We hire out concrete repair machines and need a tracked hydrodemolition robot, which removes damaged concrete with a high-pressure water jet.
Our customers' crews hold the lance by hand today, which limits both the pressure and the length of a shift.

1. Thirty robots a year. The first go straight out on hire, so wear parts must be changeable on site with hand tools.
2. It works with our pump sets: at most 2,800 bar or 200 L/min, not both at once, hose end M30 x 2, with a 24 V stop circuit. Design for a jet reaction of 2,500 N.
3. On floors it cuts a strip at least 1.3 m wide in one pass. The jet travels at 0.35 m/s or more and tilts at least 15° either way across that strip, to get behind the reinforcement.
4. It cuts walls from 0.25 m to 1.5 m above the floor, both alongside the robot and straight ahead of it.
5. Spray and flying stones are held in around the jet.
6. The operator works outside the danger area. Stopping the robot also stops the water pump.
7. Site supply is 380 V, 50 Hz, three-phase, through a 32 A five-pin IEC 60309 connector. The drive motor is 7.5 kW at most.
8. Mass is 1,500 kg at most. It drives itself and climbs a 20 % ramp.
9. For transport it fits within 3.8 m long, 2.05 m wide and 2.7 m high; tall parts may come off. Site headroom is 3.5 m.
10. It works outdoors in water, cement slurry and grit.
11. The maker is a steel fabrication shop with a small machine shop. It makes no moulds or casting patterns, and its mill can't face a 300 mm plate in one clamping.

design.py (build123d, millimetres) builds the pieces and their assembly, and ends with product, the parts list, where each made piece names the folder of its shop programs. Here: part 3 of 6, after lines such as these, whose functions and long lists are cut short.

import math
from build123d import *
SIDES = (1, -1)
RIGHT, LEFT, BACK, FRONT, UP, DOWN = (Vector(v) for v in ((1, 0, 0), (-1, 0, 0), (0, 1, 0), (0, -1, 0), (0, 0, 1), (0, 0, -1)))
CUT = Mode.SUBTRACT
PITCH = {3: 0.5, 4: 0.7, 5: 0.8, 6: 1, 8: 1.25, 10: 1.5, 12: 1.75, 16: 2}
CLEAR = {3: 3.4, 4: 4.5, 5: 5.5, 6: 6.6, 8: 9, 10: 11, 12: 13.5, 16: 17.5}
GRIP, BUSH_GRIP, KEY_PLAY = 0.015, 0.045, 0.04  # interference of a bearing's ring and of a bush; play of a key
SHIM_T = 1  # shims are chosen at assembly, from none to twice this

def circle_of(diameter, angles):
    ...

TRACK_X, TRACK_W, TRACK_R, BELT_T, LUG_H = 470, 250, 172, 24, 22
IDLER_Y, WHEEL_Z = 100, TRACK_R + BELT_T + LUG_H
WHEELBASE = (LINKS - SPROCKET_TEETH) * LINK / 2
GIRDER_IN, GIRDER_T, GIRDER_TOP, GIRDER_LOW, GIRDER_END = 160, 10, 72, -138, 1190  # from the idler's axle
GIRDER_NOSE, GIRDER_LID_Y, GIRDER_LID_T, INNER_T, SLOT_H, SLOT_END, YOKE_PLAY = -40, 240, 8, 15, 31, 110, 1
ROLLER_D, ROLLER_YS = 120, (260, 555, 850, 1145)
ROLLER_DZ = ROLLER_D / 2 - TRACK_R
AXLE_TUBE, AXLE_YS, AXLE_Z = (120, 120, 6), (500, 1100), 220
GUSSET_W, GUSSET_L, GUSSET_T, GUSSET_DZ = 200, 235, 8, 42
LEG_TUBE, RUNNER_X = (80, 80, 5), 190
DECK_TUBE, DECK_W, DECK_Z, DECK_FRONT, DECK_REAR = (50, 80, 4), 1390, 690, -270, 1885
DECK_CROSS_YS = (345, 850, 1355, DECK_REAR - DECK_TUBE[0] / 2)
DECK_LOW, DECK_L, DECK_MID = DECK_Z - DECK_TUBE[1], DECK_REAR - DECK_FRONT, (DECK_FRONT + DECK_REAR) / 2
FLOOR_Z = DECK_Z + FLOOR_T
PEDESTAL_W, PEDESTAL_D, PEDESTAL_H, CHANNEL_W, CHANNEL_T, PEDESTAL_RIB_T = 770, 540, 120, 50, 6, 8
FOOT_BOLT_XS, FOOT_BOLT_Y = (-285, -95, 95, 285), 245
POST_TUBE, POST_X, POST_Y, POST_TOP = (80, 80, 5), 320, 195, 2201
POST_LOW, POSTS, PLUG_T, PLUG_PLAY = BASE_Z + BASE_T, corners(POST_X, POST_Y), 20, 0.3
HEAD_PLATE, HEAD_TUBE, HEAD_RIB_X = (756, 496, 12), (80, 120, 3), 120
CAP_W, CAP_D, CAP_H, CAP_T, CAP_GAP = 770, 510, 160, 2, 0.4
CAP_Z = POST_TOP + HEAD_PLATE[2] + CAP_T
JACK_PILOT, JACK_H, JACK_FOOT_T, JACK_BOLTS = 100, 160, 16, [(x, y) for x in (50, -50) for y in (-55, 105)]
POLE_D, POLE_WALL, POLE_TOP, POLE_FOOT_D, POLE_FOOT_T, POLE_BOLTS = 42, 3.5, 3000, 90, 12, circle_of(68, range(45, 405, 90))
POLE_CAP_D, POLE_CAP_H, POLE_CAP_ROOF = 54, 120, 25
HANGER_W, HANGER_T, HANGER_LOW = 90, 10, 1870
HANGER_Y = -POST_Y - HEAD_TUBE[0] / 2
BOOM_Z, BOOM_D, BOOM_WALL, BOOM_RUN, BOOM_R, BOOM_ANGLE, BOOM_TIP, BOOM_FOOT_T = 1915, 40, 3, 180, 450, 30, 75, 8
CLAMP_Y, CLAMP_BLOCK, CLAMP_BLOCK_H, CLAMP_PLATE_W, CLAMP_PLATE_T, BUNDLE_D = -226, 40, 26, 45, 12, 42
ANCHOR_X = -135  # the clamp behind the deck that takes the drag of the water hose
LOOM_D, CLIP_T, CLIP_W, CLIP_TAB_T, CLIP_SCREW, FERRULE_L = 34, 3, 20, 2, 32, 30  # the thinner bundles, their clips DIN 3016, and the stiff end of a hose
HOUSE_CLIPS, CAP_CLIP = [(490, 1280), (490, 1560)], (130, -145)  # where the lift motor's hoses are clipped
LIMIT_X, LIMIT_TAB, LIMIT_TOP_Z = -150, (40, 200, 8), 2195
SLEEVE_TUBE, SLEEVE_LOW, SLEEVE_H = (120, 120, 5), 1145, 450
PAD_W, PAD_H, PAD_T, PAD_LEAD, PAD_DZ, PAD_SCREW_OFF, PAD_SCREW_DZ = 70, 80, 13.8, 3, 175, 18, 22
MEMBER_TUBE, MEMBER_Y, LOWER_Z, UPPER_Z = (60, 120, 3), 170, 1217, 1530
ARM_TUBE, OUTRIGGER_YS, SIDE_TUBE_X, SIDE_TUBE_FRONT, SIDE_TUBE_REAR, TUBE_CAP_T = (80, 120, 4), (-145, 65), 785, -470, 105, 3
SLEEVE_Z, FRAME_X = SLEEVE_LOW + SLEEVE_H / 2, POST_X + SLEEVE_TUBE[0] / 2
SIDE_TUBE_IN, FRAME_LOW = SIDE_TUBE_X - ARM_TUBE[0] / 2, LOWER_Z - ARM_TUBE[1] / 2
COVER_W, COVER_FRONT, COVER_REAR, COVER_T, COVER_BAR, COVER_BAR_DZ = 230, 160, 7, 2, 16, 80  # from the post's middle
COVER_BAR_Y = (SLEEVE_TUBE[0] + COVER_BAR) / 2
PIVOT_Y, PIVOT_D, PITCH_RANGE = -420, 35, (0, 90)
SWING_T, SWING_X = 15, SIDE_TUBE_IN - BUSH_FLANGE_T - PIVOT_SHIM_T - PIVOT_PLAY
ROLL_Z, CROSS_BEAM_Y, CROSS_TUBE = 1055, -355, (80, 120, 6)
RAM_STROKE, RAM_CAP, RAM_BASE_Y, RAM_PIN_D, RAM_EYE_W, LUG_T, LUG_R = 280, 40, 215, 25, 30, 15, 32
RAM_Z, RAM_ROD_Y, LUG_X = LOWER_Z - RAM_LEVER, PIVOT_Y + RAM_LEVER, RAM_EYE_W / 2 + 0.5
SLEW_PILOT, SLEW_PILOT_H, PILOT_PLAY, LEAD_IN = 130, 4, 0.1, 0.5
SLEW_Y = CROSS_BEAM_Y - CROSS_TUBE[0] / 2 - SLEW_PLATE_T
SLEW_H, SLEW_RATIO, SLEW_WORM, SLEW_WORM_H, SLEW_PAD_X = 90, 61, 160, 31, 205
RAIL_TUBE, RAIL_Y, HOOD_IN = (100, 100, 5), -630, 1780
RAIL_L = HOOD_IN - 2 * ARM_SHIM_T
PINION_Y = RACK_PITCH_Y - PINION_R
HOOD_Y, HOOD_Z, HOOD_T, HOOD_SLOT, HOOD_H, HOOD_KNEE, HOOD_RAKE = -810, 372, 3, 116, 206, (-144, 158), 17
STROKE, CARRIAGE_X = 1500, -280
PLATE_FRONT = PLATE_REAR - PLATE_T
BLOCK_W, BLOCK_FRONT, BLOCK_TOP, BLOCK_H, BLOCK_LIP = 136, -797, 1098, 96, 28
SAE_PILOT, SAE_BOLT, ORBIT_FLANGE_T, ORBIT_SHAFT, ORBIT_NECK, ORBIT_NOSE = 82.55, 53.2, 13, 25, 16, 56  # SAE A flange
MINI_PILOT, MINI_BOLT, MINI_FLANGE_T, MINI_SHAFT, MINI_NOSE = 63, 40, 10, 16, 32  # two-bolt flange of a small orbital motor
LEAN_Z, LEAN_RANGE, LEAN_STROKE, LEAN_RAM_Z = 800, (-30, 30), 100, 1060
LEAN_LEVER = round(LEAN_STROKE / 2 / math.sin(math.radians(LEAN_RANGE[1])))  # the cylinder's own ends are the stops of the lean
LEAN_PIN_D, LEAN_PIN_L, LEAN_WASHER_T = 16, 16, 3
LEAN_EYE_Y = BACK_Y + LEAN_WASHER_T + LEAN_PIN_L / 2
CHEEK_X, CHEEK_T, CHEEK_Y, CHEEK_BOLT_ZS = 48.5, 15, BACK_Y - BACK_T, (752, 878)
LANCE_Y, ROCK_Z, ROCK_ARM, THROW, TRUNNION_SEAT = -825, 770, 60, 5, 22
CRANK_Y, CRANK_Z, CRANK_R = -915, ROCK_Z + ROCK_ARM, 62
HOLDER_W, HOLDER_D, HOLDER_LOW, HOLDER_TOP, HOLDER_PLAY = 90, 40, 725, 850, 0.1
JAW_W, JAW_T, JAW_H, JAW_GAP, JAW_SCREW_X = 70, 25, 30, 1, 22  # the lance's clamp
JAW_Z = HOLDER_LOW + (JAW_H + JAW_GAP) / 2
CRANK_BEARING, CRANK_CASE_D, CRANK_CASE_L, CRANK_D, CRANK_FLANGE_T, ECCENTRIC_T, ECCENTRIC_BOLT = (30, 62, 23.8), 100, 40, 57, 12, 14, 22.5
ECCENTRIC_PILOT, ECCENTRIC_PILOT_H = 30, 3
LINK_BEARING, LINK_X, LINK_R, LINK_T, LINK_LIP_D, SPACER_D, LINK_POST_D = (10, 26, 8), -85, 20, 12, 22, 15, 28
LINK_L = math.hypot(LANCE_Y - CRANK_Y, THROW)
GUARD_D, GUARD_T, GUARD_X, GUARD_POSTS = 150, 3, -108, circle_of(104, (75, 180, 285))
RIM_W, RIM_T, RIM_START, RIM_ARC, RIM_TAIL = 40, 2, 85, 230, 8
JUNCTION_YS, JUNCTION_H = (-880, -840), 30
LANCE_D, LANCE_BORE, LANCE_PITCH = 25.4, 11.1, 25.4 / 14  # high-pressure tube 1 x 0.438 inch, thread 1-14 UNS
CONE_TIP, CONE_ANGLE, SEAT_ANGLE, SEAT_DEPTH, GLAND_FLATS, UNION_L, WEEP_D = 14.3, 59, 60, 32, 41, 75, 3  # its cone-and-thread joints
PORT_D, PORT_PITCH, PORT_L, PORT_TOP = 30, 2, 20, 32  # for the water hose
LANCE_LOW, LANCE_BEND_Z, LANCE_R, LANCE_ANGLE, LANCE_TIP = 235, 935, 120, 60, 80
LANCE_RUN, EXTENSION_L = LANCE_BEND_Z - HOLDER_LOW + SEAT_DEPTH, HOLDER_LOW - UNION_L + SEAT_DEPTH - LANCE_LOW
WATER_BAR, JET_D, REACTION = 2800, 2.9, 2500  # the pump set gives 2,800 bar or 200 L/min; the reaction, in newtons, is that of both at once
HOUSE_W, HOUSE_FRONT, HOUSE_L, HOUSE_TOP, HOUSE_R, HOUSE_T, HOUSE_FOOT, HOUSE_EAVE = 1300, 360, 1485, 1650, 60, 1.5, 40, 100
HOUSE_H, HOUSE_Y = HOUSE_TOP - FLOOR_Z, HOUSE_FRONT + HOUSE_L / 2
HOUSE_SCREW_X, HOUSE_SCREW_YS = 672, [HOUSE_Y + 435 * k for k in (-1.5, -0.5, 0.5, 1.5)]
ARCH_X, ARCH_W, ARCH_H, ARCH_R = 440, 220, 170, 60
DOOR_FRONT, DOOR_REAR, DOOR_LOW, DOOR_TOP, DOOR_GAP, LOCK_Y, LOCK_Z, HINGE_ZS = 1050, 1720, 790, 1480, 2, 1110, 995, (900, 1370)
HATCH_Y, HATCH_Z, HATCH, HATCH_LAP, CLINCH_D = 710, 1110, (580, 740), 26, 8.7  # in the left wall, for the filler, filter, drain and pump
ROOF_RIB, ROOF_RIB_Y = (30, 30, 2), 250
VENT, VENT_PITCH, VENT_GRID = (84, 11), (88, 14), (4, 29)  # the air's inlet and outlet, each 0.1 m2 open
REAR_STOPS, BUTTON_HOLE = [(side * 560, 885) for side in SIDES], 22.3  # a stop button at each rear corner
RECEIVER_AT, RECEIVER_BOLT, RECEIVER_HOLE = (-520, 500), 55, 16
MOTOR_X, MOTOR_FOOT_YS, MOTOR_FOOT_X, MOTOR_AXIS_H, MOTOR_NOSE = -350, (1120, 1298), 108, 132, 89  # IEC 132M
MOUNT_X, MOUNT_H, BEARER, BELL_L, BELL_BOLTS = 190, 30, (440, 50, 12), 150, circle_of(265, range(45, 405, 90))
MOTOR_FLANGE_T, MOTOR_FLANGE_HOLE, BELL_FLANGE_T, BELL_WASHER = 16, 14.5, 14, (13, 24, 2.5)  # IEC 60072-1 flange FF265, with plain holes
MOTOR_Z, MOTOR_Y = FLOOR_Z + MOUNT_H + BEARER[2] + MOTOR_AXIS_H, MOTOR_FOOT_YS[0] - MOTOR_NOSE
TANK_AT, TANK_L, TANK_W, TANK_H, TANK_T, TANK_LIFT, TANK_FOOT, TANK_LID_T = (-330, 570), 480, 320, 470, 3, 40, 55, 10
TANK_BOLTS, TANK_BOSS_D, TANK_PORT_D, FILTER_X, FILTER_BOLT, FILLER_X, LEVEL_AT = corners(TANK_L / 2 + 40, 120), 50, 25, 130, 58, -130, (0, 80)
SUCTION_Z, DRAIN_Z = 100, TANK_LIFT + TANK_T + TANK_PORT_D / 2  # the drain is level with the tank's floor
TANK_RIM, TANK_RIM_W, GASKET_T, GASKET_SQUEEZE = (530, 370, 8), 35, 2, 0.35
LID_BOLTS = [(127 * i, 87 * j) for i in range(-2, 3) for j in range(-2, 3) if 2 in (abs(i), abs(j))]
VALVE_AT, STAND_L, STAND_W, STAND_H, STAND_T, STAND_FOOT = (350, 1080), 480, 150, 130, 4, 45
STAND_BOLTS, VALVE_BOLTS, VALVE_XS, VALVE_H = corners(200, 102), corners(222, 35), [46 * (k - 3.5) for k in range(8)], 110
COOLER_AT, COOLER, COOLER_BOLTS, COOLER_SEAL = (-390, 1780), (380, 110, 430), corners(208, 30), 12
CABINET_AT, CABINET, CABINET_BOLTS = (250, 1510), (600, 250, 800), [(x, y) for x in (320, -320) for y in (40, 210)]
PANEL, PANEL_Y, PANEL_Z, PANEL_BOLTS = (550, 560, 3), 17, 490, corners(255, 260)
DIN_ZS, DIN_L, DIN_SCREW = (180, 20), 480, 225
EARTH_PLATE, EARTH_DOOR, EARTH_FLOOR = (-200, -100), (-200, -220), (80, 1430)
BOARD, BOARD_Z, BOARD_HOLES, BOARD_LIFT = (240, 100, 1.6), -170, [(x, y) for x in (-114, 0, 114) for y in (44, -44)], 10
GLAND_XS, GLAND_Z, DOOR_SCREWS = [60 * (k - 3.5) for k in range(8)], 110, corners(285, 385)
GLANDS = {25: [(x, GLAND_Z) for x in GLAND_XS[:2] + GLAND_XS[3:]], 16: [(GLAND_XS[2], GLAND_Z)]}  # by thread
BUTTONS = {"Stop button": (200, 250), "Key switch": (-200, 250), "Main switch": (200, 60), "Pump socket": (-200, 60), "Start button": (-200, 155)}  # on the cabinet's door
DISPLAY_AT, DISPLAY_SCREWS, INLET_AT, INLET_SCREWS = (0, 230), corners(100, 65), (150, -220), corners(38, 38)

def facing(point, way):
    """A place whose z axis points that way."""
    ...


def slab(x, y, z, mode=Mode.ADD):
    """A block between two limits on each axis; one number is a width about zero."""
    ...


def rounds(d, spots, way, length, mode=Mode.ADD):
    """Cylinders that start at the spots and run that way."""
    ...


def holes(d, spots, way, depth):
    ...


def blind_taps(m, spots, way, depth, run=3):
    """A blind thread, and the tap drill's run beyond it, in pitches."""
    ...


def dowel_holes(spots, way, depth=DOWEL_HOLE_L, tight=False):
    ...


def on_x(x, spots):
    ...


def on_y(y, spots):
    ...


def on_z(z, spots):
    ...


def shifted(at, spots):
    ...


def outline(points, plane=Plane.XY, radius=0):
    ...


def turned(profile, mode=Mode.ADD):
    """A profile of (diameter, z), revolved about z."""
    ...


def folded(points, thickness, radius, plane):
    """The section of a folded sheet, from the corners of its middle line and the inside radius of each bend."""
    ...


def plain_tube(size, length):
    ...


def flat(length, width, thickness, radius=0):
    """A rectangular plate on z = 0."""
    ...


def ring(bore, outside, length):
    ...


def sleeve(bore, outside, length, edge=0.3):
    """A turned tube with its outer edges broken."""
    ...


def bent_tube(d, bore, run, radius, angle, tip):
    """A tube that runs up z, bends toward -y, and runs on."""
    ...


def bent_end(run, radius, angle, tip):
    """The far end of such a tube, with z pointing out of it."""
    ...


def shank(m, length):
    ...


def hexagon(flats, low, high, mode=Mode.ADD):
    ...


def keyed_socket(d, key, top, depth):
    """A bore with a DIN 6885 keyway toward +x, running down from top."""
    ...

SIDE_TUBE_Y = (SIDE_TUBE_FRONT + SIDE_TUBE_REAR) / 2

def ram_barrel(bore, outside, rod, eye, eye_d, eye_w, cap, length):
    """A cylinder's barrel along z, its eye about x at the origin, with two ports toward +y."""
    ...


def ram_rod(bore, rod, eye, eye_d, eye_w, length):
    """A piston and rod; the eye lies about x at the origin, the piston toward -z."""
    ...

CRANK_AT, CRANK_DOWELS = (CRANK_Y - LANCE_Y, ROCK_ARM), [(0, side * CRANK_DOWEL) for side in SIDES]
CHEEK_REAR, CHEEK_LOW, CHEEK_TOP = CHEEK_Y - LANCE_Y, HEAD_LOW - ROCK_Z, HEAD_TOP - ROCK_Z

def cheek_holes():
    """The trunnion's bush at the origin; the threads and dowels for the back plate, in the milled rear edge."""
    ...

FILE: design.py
def make_left_cheek():
    with BuildPart() as part:
        with BuildSketch(Plane.YZ):
            Polygon((CHEEK_REAR, CHEEK_LOW), (CHEEK_REAR, CHEEK_TOP), (CRANK_AT[0], CHEEK_TOP), *shifted(CRANK_AT, circle_of(2 * CRANK_R, [245])), (-30, CHEEK_LOW), align=None)
            with Locations(CRANK_AT):
                Circle(CRANK_R)
        extrude(amount=CHEEK_T)
        cheek_holes()
        holes(LINK_POST_D + 2 * THROW + 6, [(0, 0, ROCK_ARM)], RIGHT, CHEEK_T)
        holes(CRANK_D + 2, on_x(0, [CRANK_AT]), RIGHT, CHEEK_T)
        holes(8, on_x(0, shifted(CRANK_AT, [(0, side * MINI_BOLT) for side in SIDES])), RIGHT, CHEEK_T)
        dowel_holes(on_x(0, shifted(CRANK_AT, [spot[::-1] for spot in CRANK_DOWELS])), RIGHT, CHEEK_T, tight=True)
        holes(6, on_x(0, shifted(CRANK_AT, GUARD_POSTS)), RIGHT, CHEEK_T)
        blind_taps(6, [(CHEEK_T / 2, y - LANCE_Y, CHEEK_TOP) for y in JUNCTION_YS], DOWN, 13)
    return part.part


def make_lance_holder():
    """Its origin lies where the rocking axis meets the lance."""
    with BuildPart() as part:
        slab(HOLDER_W, HOLDER_D, (HOLDER_LOW - ROCK_Z, HOLDER_TOP - ROCK_Z))
        holes(LANCE_D + HOLDER_PLAY, [(0, 0, HOLDER_TOP - ROCK_Z)], DOWN, HOLDER_TOP - HOLDER_LOW)
        slab(HOLDER_W, (-HOLDER_D / 2, 0), (HOLDER_LOW - ROCK_Z, HOLDER_LOW + JAW_H + JAW_GAP - ROCK_Z), CUT)  # room for the clamp
        for side in SIDES:
            blind_taps(12, [(side * HOLDER_W / 2, 0, 0)], LEFT * side, 21)
        blind_taps(10, [(-HOLDER_W / 2, 0, ROCK_ARM)], RIGHT, 18)
        holes(8, [(side * JAW_SCREW_X, 0, JAW_Z - ROCK_Z) for side in SIDES], BACK, HOLDER_D / 2)
    return part.part


JAW_SCREWS = [(side * JAW_SCREW_X, -JAW_GAP - JAW_T, 0) for side in SIDES]


def make_lance_clamp():
    """Its origin lies on the lance's axis; it stands clear of the holder, so that its screws squeeze the tube."""
    with BuildPart() as part:
        slab(JAW_W, (-JAW_GAP - JAW_T, -JAW_GAP), JAW_H)
        holes(LANCE_D, [(0, 0, -JAW_H / 2)], UP, JAW_H)
        holes(CLEAR[8], JAW_SCREWS, BACK, JAW_T)
    return part.part


def make_crank_case():
    """z runs from the cheek to the motor's seat."""
    seat, width = CRANK_BEARING[1] - GRIP, CRANK_BEARING[2]
    with BuildPart() as part:
        turned([(seat + 1, 0), (CRANK_CASE_D - 2, 0), (CRANK_CASE_D, 1), (CRANK_CASE_D, CRANK_CASE_L - 1), (CRANK_CASE_D - 2, CRANK_CASE_L), (MINI_PILOT + 1.05, CRANK_CASE_L),
                (MINI_PILOT + 0.05, CRANK_CASE_L - 0.5), (MINI_PILOT + 0.05, CRANK_CASE_L - 4), (54, CRANK_CASE_L - 4), (54, width), (seat, width), (seat, 0.5)])
        holes(CLEAR[8], [(side * MINI_BOLT, 0, 0) for side in SIDES], UP, CRANK_CASE_L)
        dowel_holes(on_z(0, CRANK_DOWELS), UP)
    return part.part


ECCENTRIC_BOLTS = [(0, side * ECCENTRIC_BOLT) for side in SIDES]


def make_crank():
    """The crank carrier; its shoulder lies on z = 0."""
    d, face, groove, end = CRANK_BEARING[0] + 0.01, -1 - CRANK_FLANGE_T, CRANK_BEARING[2], 28
    recess = face + ECCENTRIC_PILOT_H + 0.5
    with BuildPart() as part:
        turned([(0, recess), (ECCENTRIC_PILOT, recess), (ECCENTRIC_PILOT, face + LEAD_IN), (ECCENTRIC_PILOT + 2 * LEAD_IN, face), (CRANK_D, face), (CRANK_D, -1),
                (38, -1), (38, 0), (d, 0), (d, groove), (28.6, groove), (28.6, groove + 1.6), (d, groove + 1.6),  # DIN 471
                (d, end - 0.5), (d - 1, end), (0, end)])
        keyed_socket(MINI_SHAFT, 5, end, end - face)
        holes(6, on_z(face, ECCENTRIC_BOLTS), UP, CRANK_FLANGE_T)
    return part.part


def make_eccentric():
    """Lies under z = 0, with its spigot above; its pin stands off centre along x."""
    spigot, top = ECCENTRIC_PILOT - 0.05, ECCENTRIC_PILOT_H
    with BuildPart() as part:
        turned([(0, top), (spigot - 2 * LEAD_IN, top), (spigot, top - LEAD_IN), (spigot, 0), (CRANK_D, 0), (CRANK_D, 1 - ECCENTRIC_T), (CRANK_D - 2, -ECCENTRIC_T), (0, -ECCENTRIC_T)])
        holes(10, [(THROW, 0, top)], DOWN, top + ECCENTRIC_T)
        holes(CLEAR[6], on_z(0, ECCENTRIC_BOLTS), DOWN, ECCENTRIC_T)
    return part.part


LINK_SEATS = ((0, 0, 0), (LINK_L, 0, LINK_T - LINK_BEARING[2]))


def make_link():
    """Its bearings go in from opposite sides, so that their lips hold it both ways."""
    with BuildPart() as part:
        with BuildSketch():
            with Locations((LINK_L / 2, 0)):
                SlotCenterToCenter(LINK_L, 2 * LINK_R)
        extrude(amount=LINK_T)
        holes(LINK_LIP_D, [(0, 0, 0), (LINK_L, 0, 0)], UP, LINK_T)
        holes(LINK_BEARING[1] - GRIP, LINK_SEATS, UP, LINK_BEARING[2])
    return part.part


ECCENTRIC_X = -CHEEK_X - 1 - CRANK_FLANGE_T


def make_crank_spacer():
    return sleeve(10.2, SPACER_D, ECCENTRIC_X - ECCENTRIC_T - LINK_X)


def make_link_post():
    """Its neck bears on the link's bearing at z = 0."""
    length = LINK_SEATS[1][2] - HOLDER_W / 2 - LINK_X
    with BuildPart() as part:
        turned([(10.2, 0), (SPACER_D - 0.6, 0), (SPACER_D, 0.3), (SPACER_D, 6), (LINK_POST_D - 4, 6), (LINK_POST_D, 8), (LINK_POST_D, length - 0.5), (LINK_POST_D - 1, length), (10.2, length)])
    return part.part


def make_guard_post():
    return sleeve(CLEAR[6], 12, -CHEEK_X - CHEEK_T - GUARD_X)


def make_crank_guard():
    with BuildPart() as part:
        rounds(GUARD_D, [(0, 0, 0)], UP, GUARD_T)
        holes(CLEAR[6], on_z(0, GUARD_POSTS), UP, GUARD_T)
    return part.part


def make_guard_rim():
    """Rolled about z, from its first tail on the +x side."""
    with BuildPart() as part:
        with BuildSketch():
            with BuildLine():
                tail = Line(((GUARD_D - RIM_T) / 2, -RIM_TAIL), ((GUARD_D - RIM_T) / 2, 0))
                bow = JernArc(tail @ 1, tail % 1, (GUARD_D - RIM_T) / 2, RIM_ARC)
                PolarLine(bow @ 1, RIM_TAIL, 90 + RIM_ARC)
            trace(line_width=RIM_T)
        extrude(amount=RIM_W)
    return part.part


LEAN_EYE_W, LEAN_POST_L = LEAN_PIN_L - 0.3, PLATE_FRONT - LEAN_EYE_Y + LEAN_PIN_L / 2
LEAN_CAP, LEAN_BARREL_L = 22, LEAN_STROKE + 79
LEAN_SHUT = math.dist(circle_of(2 * LEAN_LEVER, [LEAN_RANGE[1]])[0], (LEAN_LEVER, LEAN_RAM_Z - LEAN_Z))  # from eye to eye


def make_lean_barrel():
    return ram_barrel(32, 40, 16, LEAN_PIN_D + 0.1, 34, LEAN_EYE_W, LEAN_CAP, LEAN_BARREL_L)


def make_lean_rod():
    return ram_rod(32, 16, LEAN_PIN_D + 0.1, 34, LEAN_EYE_W, LEAN_SHUT - LEAN_CAP - 10)


def make_lean_post():
    """Stands on the carriage's plate at z = 0, and carries the barrel's eye."""
    step = LEAN_POST_L - LEAN_PIN_L
    with BuildPart() as part:
        turned([(10.2, 0), (31, 0), (32, 0.5), (32, step - 3), (26, step), (LEAN_PIN_D, step), (LEAN_PIN_D, LEAN_POST_L - 0.5), (LEAN_PIN_D - 1, LEAN_POST_L), (10.2, LEAN_POST_L)])
    return part.part


def make_junction():
    """Where the hose bundle ends; its origin lies between its screws."""
    half = (JUNCTION_YS[1] - JUNCTION_YS[0]) / 2
    with BuildPart() as part:
        slab((-48, 12), 64, (0, JUNCTION_H))
        holes(CLEAR[6], [(0, side * half, 0) for side in SIDES], UP, JUNCTION_H)
    return part.part


def cone_length(wide, narrow, angle):
    return (wide - narrow) / 2 / math.tan(math.radians(angle / 2))


CONE_L = cone_length(LANCE_D, CONE_TIP, CONE_ANGLE)


def coned(*ends):
    """Cuts the sealing cones on a tube; z points out of it at each end."""
    wide = 2 * LANCE_D - CONE_TIP
    for end in ends:
        plane = Plane(end * Rot(90, 0, 0))
        revolve(outline([(CONE_TIP / 2, 0), (wide / 2, -2 * CONE_L), (wide / 2, 0)], plane), Axis(end), mode=CUT)


def cone_seat(z=0, way=1):
    """The socket for a tube that points that way along z, with its weep hole. Gland nut and collar are drawn as one with their fitting"""
    mouth, throat = cone_length(LANCE_D, CONE_TIP, SEAT_ANGLE), cone_length(CONE_TIP, LANCE_BORE, SEAT_ANGLE)
    turned([(d, z + way * along) for d, along in ((0, -SEAT_DEPTH), (LANCE_D, -SEAT_DEPTH), (LANCE_D, -mouth), (LANCE_BORE, throat), (0, throat))], CUT)
    holes(WEEP_D, [(0, 0, z - way * (mouth - WEEP_D))], BACK, GLAND_FLATS)


LANCE_ENDS = (Rot(180, 0, 0), bent_end(LANCE_RUN, LANCE_R, LANCE_ANGLE, LANCE_TIP))
EXTENSION_ENDS = (Rot(180, 0, 0), Pos(0, 0, EXTENSION_L))
UNION_SEATS = (Pos(0, 0, -SEAT_DEPTH) * Rot(180, 0, 0), Pos(0, 0, SEAT_DEPTH - UNION_L))


def make_lance():
    """The bent upper length, which the holder grips."""
    with BuildPart() as part:
        add(bent_tube(LANCE_D, LANCE_BORE, LANCE_RUN, LANCE_R, LANCE_ANGLE, LANCE_TIP))
        coned(*LANCE_ENDS)
    return part.part


def make_lance_extension():
    with BuildPart() as part:
        add(ring(LANCE_BORE, LANCE_D, EXTENSION_L))
        coned(*EXTENSION_ENDS)
    return part.part


def make_lance_coupling():
    """Its top, on z = 0, bears on the holder and takes the jet's reaction."""
    with BuildPart() as part:
        hexagon(GLAND_FLATS, -UNION_L, 0)
        cone_seat(-SEAT_DEPTH, -1)
        cone_seat(SEAT_DEPTH - UNION_L)
        Hole(LANCE_BORE / 2)
    return part.part


def make_nozzle():
    """Screws onto the tube's end at z = 0, and points along +z. This insert passes 200 L/min at 1,400 bar; work at 2,800 bar takes a smaller one."""
    with BuildPart() as part:
        hexagon(GLAND_FLATS, -SEAT_DEPTH, 5)
        turned([(0, 5), (34, 5), (34, 15), (16, 35), (0, 35)])
        cone_seat()
        turned([(0, 0), (LANCE_BORE, 0), (LANCE_BORE, 5), (JET_D, 25), (JET_D, 35), (0, 35)], CUT)
    return part.part


def make_water_coupling():
    """The water hose's gland screws into its port, M30 x 2, and presses the hose's coned end into the seat."""
    top, floor = PORT_TOP, PORT_TOP - PORT_L
    with BuildPart() as part:
        hexagon(GLAND_FLATS, -SEAT_DEPTH, 8)
        rounds(GLAND_FLATS - 1, [(0, 0, 8)], UP, top - 8)
        cone_seat()
        turned([(0, 0), (LANCE_BORE, 0), (LANCE_BORE, floor - cone_length(CONE_TIP, LANCE_BORE, SEAT_ANGLE)), (CONE_TIP, floor), (PORT_D, floor), (PORT_D, top), (0, top)], CUT)
    return part.part


# ---------------------------------------------------------------- housing

def house_side():
    """A side wall with its foot and its rounded eave; its outer face lies on x = 0."""
    half = HOUSE_T / 2
    line = [(HOUSE_FOOT, half), (-half, half), (-half, HOUSE_H - half), (-HOUSE_EAVE, HOUSE_H - half)]
    extrude(folded(line, HOUSE_T, (HOUSE_T, HOUSE_R - HOUSE_T), Plane.XZ), amount=HOUSE_L / 2, both=True)
    holes(CLEAR[6], [(HOUSE_SCREW_X - HOUSE_W / 2, y - HOUSE_Y, 0) for y in HOUSE_SCREW_YS], UP, HOUSE_T)


def vents(plane):
    with BuildSketch(plane) as sketch:
        with GridLocations(*VENT_PITCH, *VENT_GRID):
            SlotOverall(*VENT)
    extrude(sketch.sketch, amount=HOUSE_T, both=True, mode=CUT)


DOOR_W, DOOR_H = DOOR_REAR - DOOR_FRONT, DOOR_TOP - DOOR_LOW
DOOR_Y, DOOR_Z = (DOOR_FRONT + DOOR_REAR) / 2, (DOOR_LOW + DOOR_TOP) / 2


def make_housing_right():
    with BuildPart() as part:
        house_side()
        with BuildSketch(Plane.YZ):
            with Locations((DOOR_Y - HOUSE_Y, DOOR_Z - FLOOR_Z)):
                RectangleRounded(DOOR_W, DOOR_H, 20)
        extrude(amount=-HOUSE_T, mode=CUT)
    return part.part


HATCH_SCREWS = [(i * (HATCH[0] + HATCH_LAP) / 2, j * (HATCH[1] + HATCH_LAP) / 2) for i in (-1, 0, 1) for j in (-1, 0, 1) if i or j]


def make_hatch():
    with BuildPart() as part:
        flat(HATCH[0] + 2 * HATCH_LAP, HATCH[1] + 2 * HATCH_LAP, HOUSE_T, 10)
        holes(CLEAR[6], on_z(0, HATCH_SCREWS), UP, HOUSE_T)
    return part.part


def make_housing_left():
    hatch = (HOUSE_Y - HATCH_Y, HATCH_Z - FLOOR_Z)
    with BuildPart() as part:
        house_side()
        with BuildSketch(Plane.YZ):
            with Locations(hatch):
                RectangleRounded(*HATCH, 20)
        extrude(amount=-HOUSE_T, mode=CUT)
        holes(CLINCH_D, on_x(0, shifted(hatch, HATCH_SCREWS)), LEFT, HOUSE_T)
        vents(Plane(origin=(0, -300, 300), x_dir=BACK, z_dir=RIGHT))  # air for the motor and the cooler
    return part.part


def make_housing_roof():
    with BuildPart() as part:
        flat(HOUSE_W - 2 * HOUSE_EAVE, HOUSE_L, HOUSE_T)
        holes(CLEAR[6], on_z(0, shifted((RECEIVER_AT[0], RECEIVER_AT[1] - HOUSE_Y), [(0, side * RECEIVER_BOLT) for side in SIDES])), UP, HOUSE_T)
        holes(RECEIVER_HOLE, [(RECEIVER_AT[0], RECEIVER_AT[1] - HOUSE_Y, 0)], UP, HOUSE_T)
    return part.part

def make_roof_rib():
    return plain_tube(ROOF_RIB, HOUSE_W - 2 * HOUSE_EAVE - 10)


def house_end():
    with BuildSketch(Plane.XZ) as sketch:
        Rectangle(HOUSE_W - 2 * HOUSE_T, HOUSE_H - HOUSE_T, align=(Align.CENTER, Align.MIN))
        fillet(sketch.vertices().group_by(Axis.Y)[-1], HOUSE_R - HOUSE_T)
    extrude(sketch.sketch, amount=HOUSE_T)


def make_housing_front():
    with BuildPart() as part:
        house_end()
        with BuildSketch(Plane.XZ):
            with Locations((ARCH_X, 0)):
                RectangleRounded(ARCH_W, 2 * ARCH_H, ARCH_R)
        extrude(amount=HOUSE_T, mode=CUT)
        holes(CLEAR[6], on_y(0, shifted((-CLIP_SCREW, -FLOOR_Z), HOUSE_CLIPS)), FRONT, HOUSE_T)
    return part.part


def make_edge_trim():
    """A U-section on the edge of the arch; the wall's rear face lies on y = 0."""
    with BuildPart() as part:
        for grow, lip, mode in ((8, 1.5, Mode.ADD), (-1.5, 1.5, CUT)):
            with BuildSketch(Plane.XZ.offset(-lip)):
                RectangleRounded(ARCH_W + 2 * grow, 2 * (ARCH_H + grow), ARCH_R + grow)
            extrude(amount=HOUSE_T + 2 * lip, mode=mode)
        with BuildSketch(Plane.XZ):
            Rectangle(2 * ARCH_W, 4 * ARCH_H)
            RectangleRounded(ARCH_W, 2 * ARCH_H, ARCH_R, mode=CUT)
        extrude(amount=HOUSE_T, mode=CUT)
        slab(2 * ARCH_W, 20, (-2 * ARCH_H, 0), CUT)
    return part.part


def make_housing_rear():
    with BuildPart() as part:
        house_end()
        with BuildSketch(Plane.XZ):  # the cabinet's cover comes out through this window
            with Locations((CABINET_AT[0], 0)):
                RectangleRounded(CABINET[0] + 40, 2 * (CABINET[2] + 20), 20)
        extrude(amount=HOUSE_T, mode=CUT)
        vents(Plane.XZ.shift_origin((COOLER_AT[0], 0, COOLER[2] / 2)))
        holes(BUTTON_HOLE, on_y(0, REAR_STOPS), FRONT, HOUSE_T)
    return part.part


def make_door():
    with BuildPart() as part:
        with BuildSketch(Plane.YZ):
            RectangleRounded(DOOR_W - 2 * DOOR_GAP, DOOR_H - 2 * DOOR_GAP, 20 - DOOR_GAP)
        extrude(amount=-HOUSE_T)
        holes(BUTTON_HOLE, [(0, LOCK_Y - DOOR_Y, LOCK_Z - DOOR_Z)], LEFT, HOUSE_T)
    return part.part


def make_door_stop():
    with BuildPart() as part:
        flat(40, 300, HOUSE_T, 3)
    return part.part


HINGE_OUT = 6


def make_hinge_pin_leaf():
    """The pin stands on the z axis, HINGE_OUT off the wall."""
    with BuildPart() as part:
        turned([(0, -30), (11, -30), (11, 0), (6, 0), (6, 25), (0, 25)])
        slab((-HINGE_OUT, 3 - HINGE_OUT), (0, 30), (-30, 0))
    return part.part


def make_hinge_eye_leaf():
    with BuildPart() as part:
        turned([(6.1, 0.1), (11, 0.1), (11, 30), (0, 30), (0, 26), (6.1, 26)])
        slab((-HINGE_OUT, 3 - HINGE_OUT), (0, -30), (0.1, 30))
        holes(6.1, [(0, 0, 0)], UP, 26)
    return part.part


def make_lock_body():
    with BuildPart() as part:
        turned([(12.1, 4), (26, 4), (28, 0), (22, 0), (22, -18), (12.1, -18)])
    return part.part


def make_lock_spindle():
    with BuildPart() as part:
        turned([(0, 6), (16, 6), (16, 4.1), (12, 4.1), (12, -18.1), (0, -18.1)])
        slab(8, 8, (-20.9, -18))
        holes(5, [(0, 0, -20.9)], UP, 10)
    return part.part


def make_lock_tongue():
    """Cranked, and pointing along +x."""
    reach = LOCK_Y - DOOR_FRONT + 15
    with BuildPart() as part:
        extrude(outline([(-10, -18.1), (30, -18.1), (42, -HOUSE_T), (reach, -HOUSE_T), (reach, -HOUSE_T - 3), (44, -HOUSE_T - 3), (32, -21), (-10, -21)], Plane.XZ), amount=9, both=True)
        slab(8.05, 8.05, (-22, -18), CUT)
    return part.part


def make_receiver():
    with BuildPart() as part:
        flat(60, 2 * RECEIVER_BOLT + 24, 4, 5)
        flat(70, 84, 62, 8)
        rounds(RECEIVER_HOLE - 0.5, [(0, 0, 0)], DOWN, 8)
        holes(CLEAR[6], [(0, side * RECEIVER_BOLT, 0) for side in SIDES], UP, 4)
    return part.part


# ---------------------------------------------------------------- power unit

def make_motor_mount():
    with BuildPart() as part:
        turned([(0, -20), (10, -20), (10, 0), (50, 0), (50, MOUNT_H), (10, MOUNT_H), (10, MOUNT_H - 12), (0, MOUNT_H - 12)])
    return part.part


def make_motor_bearer():
    with BuildPart() as part:
        flat(*BEARER)
        holes(CLEAR[10], [(side * x, 0, 0) for side in SIDES for x in (MOUNT_X, MOTOR_FOOT_X)], UP, BEARER[2])
    return part.part


MOTOR_FEET = [(side * MOTOR_FOOT_X, -MOTOR_AXIS_H, MOTOR_Y - y) for y in MOTOR_FOOT_YS for side in SIDES]


def make_motor_stator():
    """IEC 132M B35: flange face on z = 0, shaft toward +z, feet toward -y."""
    with BuildPart() as part:
        turned([(0, 4), (230, 4), (230, 0), (300, 0), (300, -MOTOR_FLANGE_T), (190, -MOTOR_FLANGE_T), (190, -40), (216, -50), (216, -330), (258, -330), (258, -410), (220, -435), (0, -435)])
        with BuildSketch(Plane.XY.offset(-55)):
            with PolarLocations(116, 19, -18, 228):
                Rectangle(26, 4)
        extrude(amount=-275)
        slab(130, (90, 190), (-60, -190))
        for side in SIDES:
            slab((side * 60, side * 130), (-MOTOR_AXIS_H, 15 - MOTOR_AXIS_H), (-65, -292))
            slab((side * 60, side * 80), (-MOTOR_AXIS_H, -70), (-65, -292))
        holes(40.1, [(0, 0, 4)], DOWN, 380)
        holes(131, [(0, 0, -89.9)], DOWN, 180.2)
        holes(MOTOR_FLANGE_HOLE, on_z(0, BELL_BOLTS), DOWN, MOTOR_FLANGE_T)
        holes(12, MOTOR_FEET, BACK, 15)
    return part.part


def make_motor_rotor():
    with BuildPart() as part:
        turned([(0, 80), (38, 80), (38, 0), (40, 0), (40, -90), (130, -90), (130, -270), (40, -270), (40, -370), (0, -370)])
        slab((0, 22), 10, (22, 75))
    return part.part


def make_bell_housing():
    with BuildPart() as part:
        turned([(230, 0), (300, 0), (300, BELL_FLANGE_T), (226, BELL_FLANGE_T), (150, BELL_L - 18), (150, BELL_L), (SAE_PILOT, BELL_L), (SAE_PILOT, BELL_L - 18), (134, BELL_L - 18), (208, BELL_FLANGE_T), (208, 5), (230, 5)])
        holes(CLEAR[12], on_z(0, BELL_BOLTS), UP, BELL_FLANGE_T)
        holes(10, [(0, side * SAE_BOLT, BELL_L) for side in SIDES], DOWN, 18)
    return part.part


COUPLING_SCREW = (-40, 0, 50)


def make_coupling():
    with BuildPart() as part:
        turned([(0, 20), (80, 20), (80, 142), (0, 142)])
        keyed_socket(38, 10, 80, 60)
        keyed_socket(MINI_SHAFT, 5, 142, 26)
        holes(8, [COUPLING_SCREW], RIGHT, 24)
    return part.part


def make_pump():
    """Flange face on z = 0, bolts along y, ports on its x faces."""
    with BuildPart() as part:
        with BuildSketch():
            SlotOverall(131, 40, rotation=90)
            Circle(47)
        extrude(amount=13)
        rounds(SAE_PILOT, [(0, 0, 0)], DOWN, 6)
        flat(88, 84, 115, 20)
        holes(MINI_SHAFT + 0.1, [(0, 0, -6)], UP, 50)
        holes(40.2, [(0, 0, 39.9)], UP, 26.2)
        holes(CLEAR[10], [(0, side * SAE_BOLT, 0) for side in SIDES], UP, 13)
    return part.part


def make_pump_shaft():
    with BuildPart() as part:
        turned([(0, -32), (MINI_SHAFT, -32), (MINI_SHAFT, 40), (40, 40), (40, 66), (0, 66)])
        slab((0, MINI_SHAFT / 2 + 2), 5, (-30, -12))
    return part.part


def make_tank_shell():
    wall, low = (TANK_W - TANK_T) / 2, TANK_LIFT + TANK_T / 2
    with BuildPart() as part:
        extrude(folded([(-TANK_W / 2, low), (wall, low), (wall, TANK_H)], TANK_T, 1.5 * TANK_T, Plane.YZ), amount=TANK_L / 2, both=True)
    return part.part


def make_tank_front():
    with BuildPart() as part:
        slab(TANK_L, (-TANK_W / 2, TANK_T - TANK_W / 2), (TANK_LIFT + TANK_T, TANK_H))
    return part.part


def tank_end(port_z):
    """Its inner face lies on x = 0, its foot toward +x."""
    half = TANK_T / 2
    with BuildPart() as part:
        extrude(folded([(half, TANK_H), (half, half), (TANK_FOOT, half)], TANK_T, 1.5 * TANK_T, Plane.XZ), amount=TANK_W / 2 + 5, both=True)
        holes(CLEAR[6], [(x - TANK_L / 2, y, 0) for x, y in TANK_BOLTS if x > 0], UP, TANK_T)
        holes(TANK_PORT_D, [(0, 0, port_z)], RIGHT, TANK_T)
    return part.part


def make_tank_end():
    return tank_end(SUCTION_Z)


def make_drain_end():
    return tank_end(DRAIN_Z)


def tank_frame(thickness, d):
    with BuildPart() as part:
        with BuildSketch():
            RectangleRounded(*TANK_RIM[:2], 10)
            RectangleRounded(TANK_RIM[0] - 2 * TANK_RIM_W, TANK_RIM[1] - 2 * TANK_RIM_W, 10, mode=CUT)
        extrude(amount=thickness)
        holes(d, on_z(0, LID_BOLTS), UP, thickness)
    return part.part


def make_tank_rim():
    """The lid's screws lie outside the walls."""
    return tank_frame(TANK_RIM[2], 6)


def make_tank_gasket():
    return tank_frame(GASKET_T, 7)


FILTER_BOLTS = [(0, side * FILTER_BOLT) for side in SIDES]


def make_tank_lid():
    with BuildPart() as part:
        flat(*TANK_RIM[:2], TANK_LID_T, 10)
        holes(CLEAR[6], on_z(0, LID_BOLTS), UP, TANK_LID_T)
        holes(91, [(FILTER_X, 0, 0)], UP, TANK_LID_T)
        holes(8, on_z(0, shifted((FILTER_X, 0), FILTER_BOLTS)), UP, TANK_LID_T)
        holes(24, [(FILLER_X, 0, 0)], UP, TANK_LID_T)
        holes(20, on_z(0, [LEVEL_AT]), UP, TANK_LID_T)
    return part.part


def make_tank_boss():
    with BuildPart() as part:
        turned([(24, 0), (TANK_BOSS_D, 0), (TANK_BOSS_D, 23), (TANK_BOSS_D - 2, 24), (24, 24)])
    return part.part


def fitting(thread, flats, top, top_d, bore=0, under=12):
    """A screwed fitting whose hexagon seats on z = 0."""
    with BuildPart() as part:
        hexagon(flats, 0, 10)
        rounds(thread, [(0, 0, 0)], DOWN, under)
        if top:
            rounds(top_d, [(0, 0, 10)], UP, top)
        if bore:
            Hole(bore / 2)
    return part.part


def make_level_switch():
    with BuildPart() as part:
        hexagon(30, 0, 10)
        turned([(0, 40), (26, 40), (26, 10), (20, 10), (20, -10), (8, -10), (8, -150), (17, -150), (17, -180), (0, -180)])
    return part.part


def make_filter():
    with BuildPart() as part:
        with BuildSketch():
            SlotOverall(2 * FILTER_BOLT + 26, 40, rotation=90)
            Circle(52)
        extrude(amount=10)
        turned([(0, -200), (80, -200), (90, 0), (90, 55), (70, 65), (0, 65)])
        holes(CLEAR[8], on_z(0, FILTER_BOLTS), UP, 10)
    return part.part


def make_valve_stand():
    leg, half = (STAND_W - STAND_T) / 2, STAND_T / 2
    line = [(leg + STAND_FOOT, half), (leg, half), (leg, STAND_H - half)]
    with BuildPart() as part:
        extrude(folded(line + [(-y, z) for y, z in line[::-1]], STAND_T, 1.25 * STAND_T, Plane.YZ), amount=STAND_L / 2, both=True)
        holes(CLEAR[6], on_z(0, STAND_BOLTS), UP, STAND_T)
        holes(CLEAR[8], on_z(STAND_H, VALVE_BOLTS), DOWN, STAND_T)
    return part.part


def make_valve_bank():
    """Eight sections between an inlet and an end plate, a coil at each end of each spool, a plug box for each row of coils, and the gauge."""
    with BuildPart() as part:
        slab(468, 96, (0, 12))
        slab(416, 96, (0, VALVE_H - 12))
        rounds(40, [(x, -135, 50) for x in VALVE_XS], BACK, 270)
        slab(120, 300, (0, 24))
        rounds(22, [(x, side * 24, VALVE_H - 12) for x in VALVE_XS for side in SIDES], UP, 12)
        rounds(12, [(198, 0, VALVE_H - 12)], UP, 30)
        rounds(63, [(190, 0, VALVE_H + 45)], RIGHT, 18)
        holes(CLEAR[8], on_z(0, VALVE_BOLTS), UP, 12)
    return part.part


def make_cooler():
    width, depth, height = COOLER
    with BuildPart() as part:
        slab(width, depth, (0, height))
        slab(width + 70, depth - 20, (0, 4))
        rounds(310, [(0, -depth / 2, height / 2)], FRONT, 40)
        rounds(110, [(0, -depth / 2, height / 2)], FRONT, 85)
        holes(CLEAR[6], on_z(0, COOLER_BOLTS), UP, 4)
    return part.part


def make_cooler_seal():
    """A frame of foam strip on the rear wall, at its free thickness. The cooler squeezes it to COOLER_GAP, so all the warm air leaves the housing."""
    width, _, height = COOLER
    with BuildPart() as part:
        flat(width, height, COOLER_SEAL)
        slab(width - 2 * COOLER_SEAL, height - 2 * COOLER_SEAL, (0, COOLER_SEAL), CUT)
    return part.part


# ---------------------------------------------------------------- cabinet

def make_cabinet():
    """Stands on z = 0, its back on y = 0, open toward +y."""
    width, depth, height = CABINET
    with BuildPart() as part:
        slab(width, (0, depth), (0, height))
        slab(width - 4, (2, depth - 8), (2, height - 2), CUT)
        slab(width - 44, (2, depth), (22, height - 22), CUT)
        for side in SIDES:
            slab((side * width / 2, side * (width / 2 + 38)), (20, depth - 20), (0, 4))
        rounds(18, on_y(2, shifted((0, PANEL_Z), PANEL_BOLTS)), BACK, PANEL_Y - 2)
        holes(8, on_y(PANEL_Y, shifted((0, PANEL_Z), PANEL_BOLTS)), FRONT, 12)
        holes(6, on_y(depth, shifted((0, height / 2), DOOR_SCREWS)), FRONT, 8)
        holes(CLEAR[6], on_z(0, CABINET_BOLTS), UP, 4)
        slab(width - 100, (2, 8), (GLAND_Z - 30, GLAND_Z + 30))
        for thread, spots in GLANDS.items():
            holes(thread, on_y(0, spots), BACK, 8)
    return part.part


FRONT_SCREWS = shifted(DISPLAY_AT, DISPLAY_SCREWS) + shifted(INLET_AT, INLET_SCREWS)


def make_cabinet_door():
    """Seen from behind the robot, lying on z = 0."""
    with BuildPart() as part:
        flat(CABINET[0], CABINET[2], 3, 4)
        holes(CLEAR[6], on_z(0, DOOR_SCREWS + [EARTH_DOOR]), UP, 3)
        holes(BUTTON_HOLE, on_z(0, BUTTONS.values()), UP, 3)
        holes(CLEAR[5], on_z(0, FRONT_SCREWS), UP, 3)
        holes(62, on_z(0, [INLET_AT]), UP, 3)
        slab((DISPLAY_AT[0] - 88, DISPLAY_AT[0] + 88), (DISPLAY_AT[1] - 56, DISPLAY_AT[1] + 56), (0, 3), CUT)
    return part.part


DIN_SCREWS = [(side * DIN_SCREW, z) for z in DIN_ZS for side in SIDES]


def make_mounting_plate():
    with BuildPart() as part:
        flat(*PANEL, 5)
        holes(CLEAR[8], on_z(0, PANEL_BOLTS), UP, PANEL[2])
        holes(CLEAR[5], on_z(0, DIN_SCREWS), UP, PANEL[2])
        holes(CLEAR[6], on_z(0, [EARTH_PLATE]), UP, PANEL[2])
        holes(3, on_z(0, shifted((0, BOARD_Z), BOARD_HOLES)), UP, PANEL[2])
    return part.part


def make_din_rail():
    """EN 60715, 35 x 7.5."""
    half = [(13.5, 0), (13.5, 6.5), (17.5, 6.5), (17.5, 7.5), (12.5, 7.5), (12.5, 1)]
    with BuildPart() as part:
        extrude(outline(half + [(-y, z) for y, z in half[::-1]], Plane.YZ), amount=DIN_L / 2, both=True)
        holes(CLEAR[5], [(side * DIN_SCREW, 0, 0) for side in SIDES], UP, 1)
    return part.part


# What is clipped on the rails: rail, place along it, width, height, depth
GEAR = {"Breaker": (0, -170, 72, 85, 70), "Control breaker": (0, -95, 54, 85, 70), "Phase monitor": (0, -45, 23, 90, 90), "Contactor": (0, 20, 45, 125, 95),
        "Power supply": (0, 120, 63, 125, 115), "Terminal strip": (1, -150, 120, 50, 45), "Safety relay": (1, -63, 45, 100, 115), "Controller": (1, 90, 160, 100, 75),
        "Motor relay": (1, -30, 16, 80, 70), "Water relay": (1, -8, 16, 80, 70), "Fuse block": (1, 195, 36, 90, 98)}


def make_rail_device(name):
    _, _, width, height, depth = GEAR[name]
    with BuildPart() as part:
        slab(width, height, (4.5, 0.7 * depth))
        slab(width, 45, (4.5, depth))
        slab(width, 27.2, (0, 7.5), CUT)
        slab(width, 35, (6.5, 7.5), CUT)
    return part.part


def make_valve_board():
    with BuildPart() as part:
        flat(*BOARD)
        holes(3.2, on_z(0, BOARD_HOLES), UP, BOARD[2])
    return part.part


def make_earth_lug():
    with BuildPart() as part:
        turned([(6.4, 0), (12, 0), (12, 1), (6.4, 1)])
        slab(5, (5, 12), (0, 1))
        rounds(5.5, [(0, 11, 2.75)], BACK, 9)
    return part.part


def make_standoff():
    with BuildPart() as part:
        hexagon(5.5, 0, BOARD_LIFT)
        shank(3, 6)
        holes(3, [(0, 0, BOARD_LIFT)], DOWN, 7)
    return part.part


def make_button(head_d, head_h):
    """A 22 mm panel device; its contact blocks are drawn as one round body"""
    with BuildPart() as part:
        turned([(0, -45), (20, -45), (20, -14), (22, -14), (22, 0), (30, 0), (30, head_h / 2), (head_d, head_h / 2), (head_d, head_h - 3), (head_d - 8, head_h), (0, head_h)])
    return part.part


def make_display():
    with BuildPart() as part:
        flat(220, 150, 8, 8)
        slab(174, 110, (-35, 0))
        slab(154, 90, (7, 8), CUT)
        holes(CLEAR[5], on_z(0, DISPLAY_SCREWS), UP, 8)
    return part.part


def make_mains_inlet():
    """IEC 60309, 32 A, five pins."""
    with BuildPart() as part:
        flat(95, 95, 8, 8)
        turned([(0, -25), (60, -25), (60, 0), (66, 0), (66, 60), (60, 60), (60, 14), (0, 14)])
        rounds(6, on_z(14, circle_of(30, range(270, 630, 72))), UP, 38)
        holes(CLEAR[5], on_z(0, INLET_SCREWS), UP, 8)
    return part.part


# ---------------------------------------------------------------- placing and listing

COPIES = {}  # the placed copies of each piece


def fit(name, piece, places):
    COPIES[name] = [place * piece for place in places]
    return COPIES[name]


def place(origin, x_way, z_way):
    return Location(Plane(origin=origin, x_dir=x_way, z_dir=z_way))


def upright(origin, way):
    """A place with z pointing that way and y up."""
    return place(origin, UP.cross(way), way)


def aimed(frames, spots, way=UP):
    """Places at the spots of each frame."""
    return [frame * facing(spot, way) for frame in frames for spot in spots]


def each(*names):
    """The copies of the pieces named; a name with a number is that copy."""
    return [copy for name in names for copy in ([f"{name}-{k + 1}" for k in range(len(COPIES[name]))] if name in COPIES else [name])]


def some(name, *numbers):
    return [f"{name}-{k}" for k in numbers]


def shape_of(copy):
    name, _, number = copy.rpartition("-")
    return COPIES[name][int(number) - 1]


def joined(kind, name, *others):
    """A join wherever a copy of the first piece meets one of the others."""
    boxes = {copy: shape_of(copy).bounding_box(optimal=False) for copy in each(name, *others)}
    meet = lambda a, b: all(p - 1.2 < t and s - 1.2 < q for p, q, s, t in zip(boxes[a].min, boxes[a].max, boxes[b].min, boxes[b].max))
    return [[a, b, kind] for a in each(name) for b in each(*others) if meet(a, b) and (b not in each(name) or a < b)]


def put(names, way, travel):
    return {"put": each(*([names] if isinstance(names, str) else names)), "from": list(way), "travel": travel}


def along_axis(names, travel, sign=1):
    """Steps that bring copies in along their own z axes, those of one direction together."""
    ways = {}
    for copy in each(*([names] if isinstance(names, str) else names)):
        ways.setdefault(tuple(round(sign * v, 5) + 0.0 for v in Plane(shape_of(copy).location).z_dir), []).append(copy)
    return [put(copies, way, travel) for way, copies in ways.items()]


def both_sides(name, travel, way=RIGHT):
    """Steps for the copies on either side of the middle, each from its own side."""
    copies = each(name)
    middle = sum(shape_of(copy).bounding_box(optimal=False).center().dot(way) for copy in copies) / len(copies)
    return [put([copy for copy in copies if (shape_of(copy).bounding_box(optimal=False).center().dot(way) - middle) * side > 0], way * side, travel) for side in SIDES]


def side_way(names, lift, away):
    """Steps for copies that come in from the side, and then along their axes."""
    return [{"put": [copy], "path": [list(lift), list(away(shape_of(copy).position))]} for copy in each(*([names] if isinstance(names, str) else names))]


def first(*names):
    return {"put": each(*names)}


def group(name, *steps):
    return {"group": name, "steps": list(steps)}


def threads(d, spots, way, depth, pitch=None, male=False):
    return [{"male": male, "d": d, "pitch": pitch or PITCH[d], "from": list(spot), "to": list(Vector(spot) + way * depth)} for spot in spots]


def made(material, finish, *names):
    return {name: {"folder": name.lower().replace(" ", "_"), "material": material, "finish": finish} for name in names}


def standard(size, *names, finish="zinc steel"):
    return {name: {"bought": size, "finish": finish} for name in names}


def unit(title, finish, grams, *taps, material="steel", **more):
    return {"bought": title, "finish": finish, "material": material, "grams": grams, **({"threads": [t for tap in taps for t in tap]} if taps else {}), **more}


def cable(d, *way, finish="black rubber"):
    """A run through points, each on the body last named. A point may come with its heading; otherwise the run passes it smoothly."""
    stations = []
    for item in way:
        if isinstance(item, str):
            body = item
        else:
            stations.append((body, *(item if isinstance(item, tuple) and len(item) == 2 else (item, None))))
    points = [Vector(point) for _, point, _ in stations]
    legs = [(b - a).normalized() for a, b in zip(points, points[1:])]
    headings = [Vector(given or before + after).normalized() for (_, _, given), before, after in zip(stations, legs[:1] + legs, legs + legs[-1:])]
    return {"d": d, "finish": finish, "through": [[body, list(point), list(heading)] for (body, _, _), point, heading in zip(stations, points, headings)]}


def leaving(frame, point, way):
    """The end of a cable at a port or terminal that faces that way."""
    port = Plane(frame * facing(point, way))
    return port.origin, port.z_dir


def entering(frame, point, way):
    point, heading = leaving(frame, point, way)
    return point, -heading


def hinge(name, on, moves, at, axis, **more):
    return {"name": name, "type": "hinge", "on": on, "moves": moves, "at": list(at), "axis": list(axis), **more}


def slide(name, on, moves, at, axis, **more):
    return {**hinge(name, on, moves, at, axis, **more), "type": "slide"}


if __name__ == "__main__":
    HERE, O = [Pos()], [(0, 0, 0)]
    tracks = [Pos(side * TRACK_X, IDLER_Y, WHEEL_Z) for side in SIDES]
    drives = [upright((side * TRACK_X, IDLER_Y + WHEELBASE, WHEEL_Z), RIGHT * side) for side in SIDES]
    rollers = [t * upright((0, y, ROLLER_DZ), RIGHT) for t in tracks for y in ROLLER_YS]
    outboard, inboard = GIRDER_IN / 2 + GIRDER_T, GIRDER_IN / 2 + INNER_T
    deck_mid_z, lengthwise = DECK_Z - DECK_TUBE[1] / 2, Rot(0, 0, 90)
    gussets = [place((side * (TRACK_X - inboard), AXLE_YS[1] + AXLE_TUBE[0] / 2, AXLE_Z + dz), RIGHT * side, UP * side) for side in SIDES for dz in (GUSSET_DZ, -GUSSET_DZ)]
    deck_ends = [Pos(0, y, deck_mid_z) for y in (DECK_FRONT + DECK_TUBE[0] / 2, DECK_CROSS_YS[-1])]
    runners = [Pos(side * RUNNER_X, DECK_MID, DECK_LOW - LEG_TUBE[1] / 2) for side in SIDES]
    foot_bolts = [(x, side * FOOT_BOLT_Y) for side in SIDES for x in FOOT_BOLT_XS]
    pedestal = [Pos(0, 0, DECK_Z + PEDESTAL_H / 2) * Rot(0, 0, a) for a in (0, 180)]
    head_z = POST_TOP - HEAD_TUBE[1] / 2
    jack, pole = Pos(0, 0, CAP_Z), Pos(0, 0, CAP_Z + JACK_H)
    boom_foot = place((0, HANGER_Y - HANGER_T, BOOM_Z), LEFT, FRONT)
    boom = boom_foot * Pos(0, 0, BOOM_FOOT_T)
    clamps = [Pos(0, CLAMP_Y, CAP_Z + CLAMP_BLOCK_H), boom * bent_end(BOOM_RUN, BOOM_R, BOOM_ANGLE, BOOM_TIP), Pos(0, 0, POLE_TOP + POLE_CAP_ROOF),
              upright((ANCHOR_X, DECK_REAR, deck_mid_z), BACK)]
    clips = [place(spot, LEFT, FRONT) for spot in on_y(HOUSE_FRONT, HOUSE_CLIPS)] + [jack * place(spot, LEFT, BACK) for spot in on_y(CAP_D / 2, [CAP_CLIP])]
    limits = [Pos(LIMIT_X, -HANGER_Y, POST_LOW), Pos(LIMIT_X, -HANGER_Y, LIMIT_TOP_Z) * Rot(0, 180, 0)]
    sleeves = [Pos(x, y, SLEEVE_Z) * Rot(0, 0, a) for (x, y), a in zip(POSTS, (0, 270, 90, 180))]
    wall = SLEEVE_TUBE[0] / 2 - SLEEVE_TUBE[2]
    pads = [s * place(out * (wall - SHIM_T) + UP * side * PAD_DZ, across, -out) for s in sleeves for side in SIDES for out, across in ((RIGHT, BACK), (BACK, RIGHT))]
    covers = [Pos(x, y, SLEEVE_Z) * Rot(0, 0, 180 * (y > 0)) for x, y in POSTS]
    bars = [c * Pos(0, -COVER_BAR_Y, side * COVER_BAR_DZ) for c in covers for side in SIDES]
    side_tubes = [Pos(side * SIDE_TUBE_X, SIDE_TUBE_Y, LOWER_Z) for side in SIDES]
    bosses = [upright((side * SIDE_TUBE_IN, PIVOT_Y, LOWER_Z), LEFT * side) for side in SIDES]
    pivots = [upright((side * (SWING_X - SWING_T), PIVOT_Y, LOWER_Z), LEFT * side) for side in SIDES]
    ram_pins = [upright((LUG_X + LUG_T, y, RAM_Z), RIGHT) for y in (RAM_BASE_Y, RAM_ROD_Y)]
    slew = upright((0, SLEW_Y, ROLL_Z), FRONT)
    flange, rail, carriage = slew * Pos(0, 0, SLEW_H), Pos(0, RAIL_Y, ROLL_Z), Pos(CARRIAGE_X, 0, 0)
    orbits = [slew * place((SLEW_PAD_X, -SLEW_WORM, SLEW_WORM_H), BACK, RIGHT), carriage * Pos(0, PINION_Y, BLOCK_TOP)]
    rail_ends = [rail * upright((side * RAIL_L / 2, 0, 0), RIGHT * side) for side in SIDES]
    panels = [Pos(0, HOOD_Y, HOOD_Z) * Rot(0, 0, a) for a in (0, 180)]
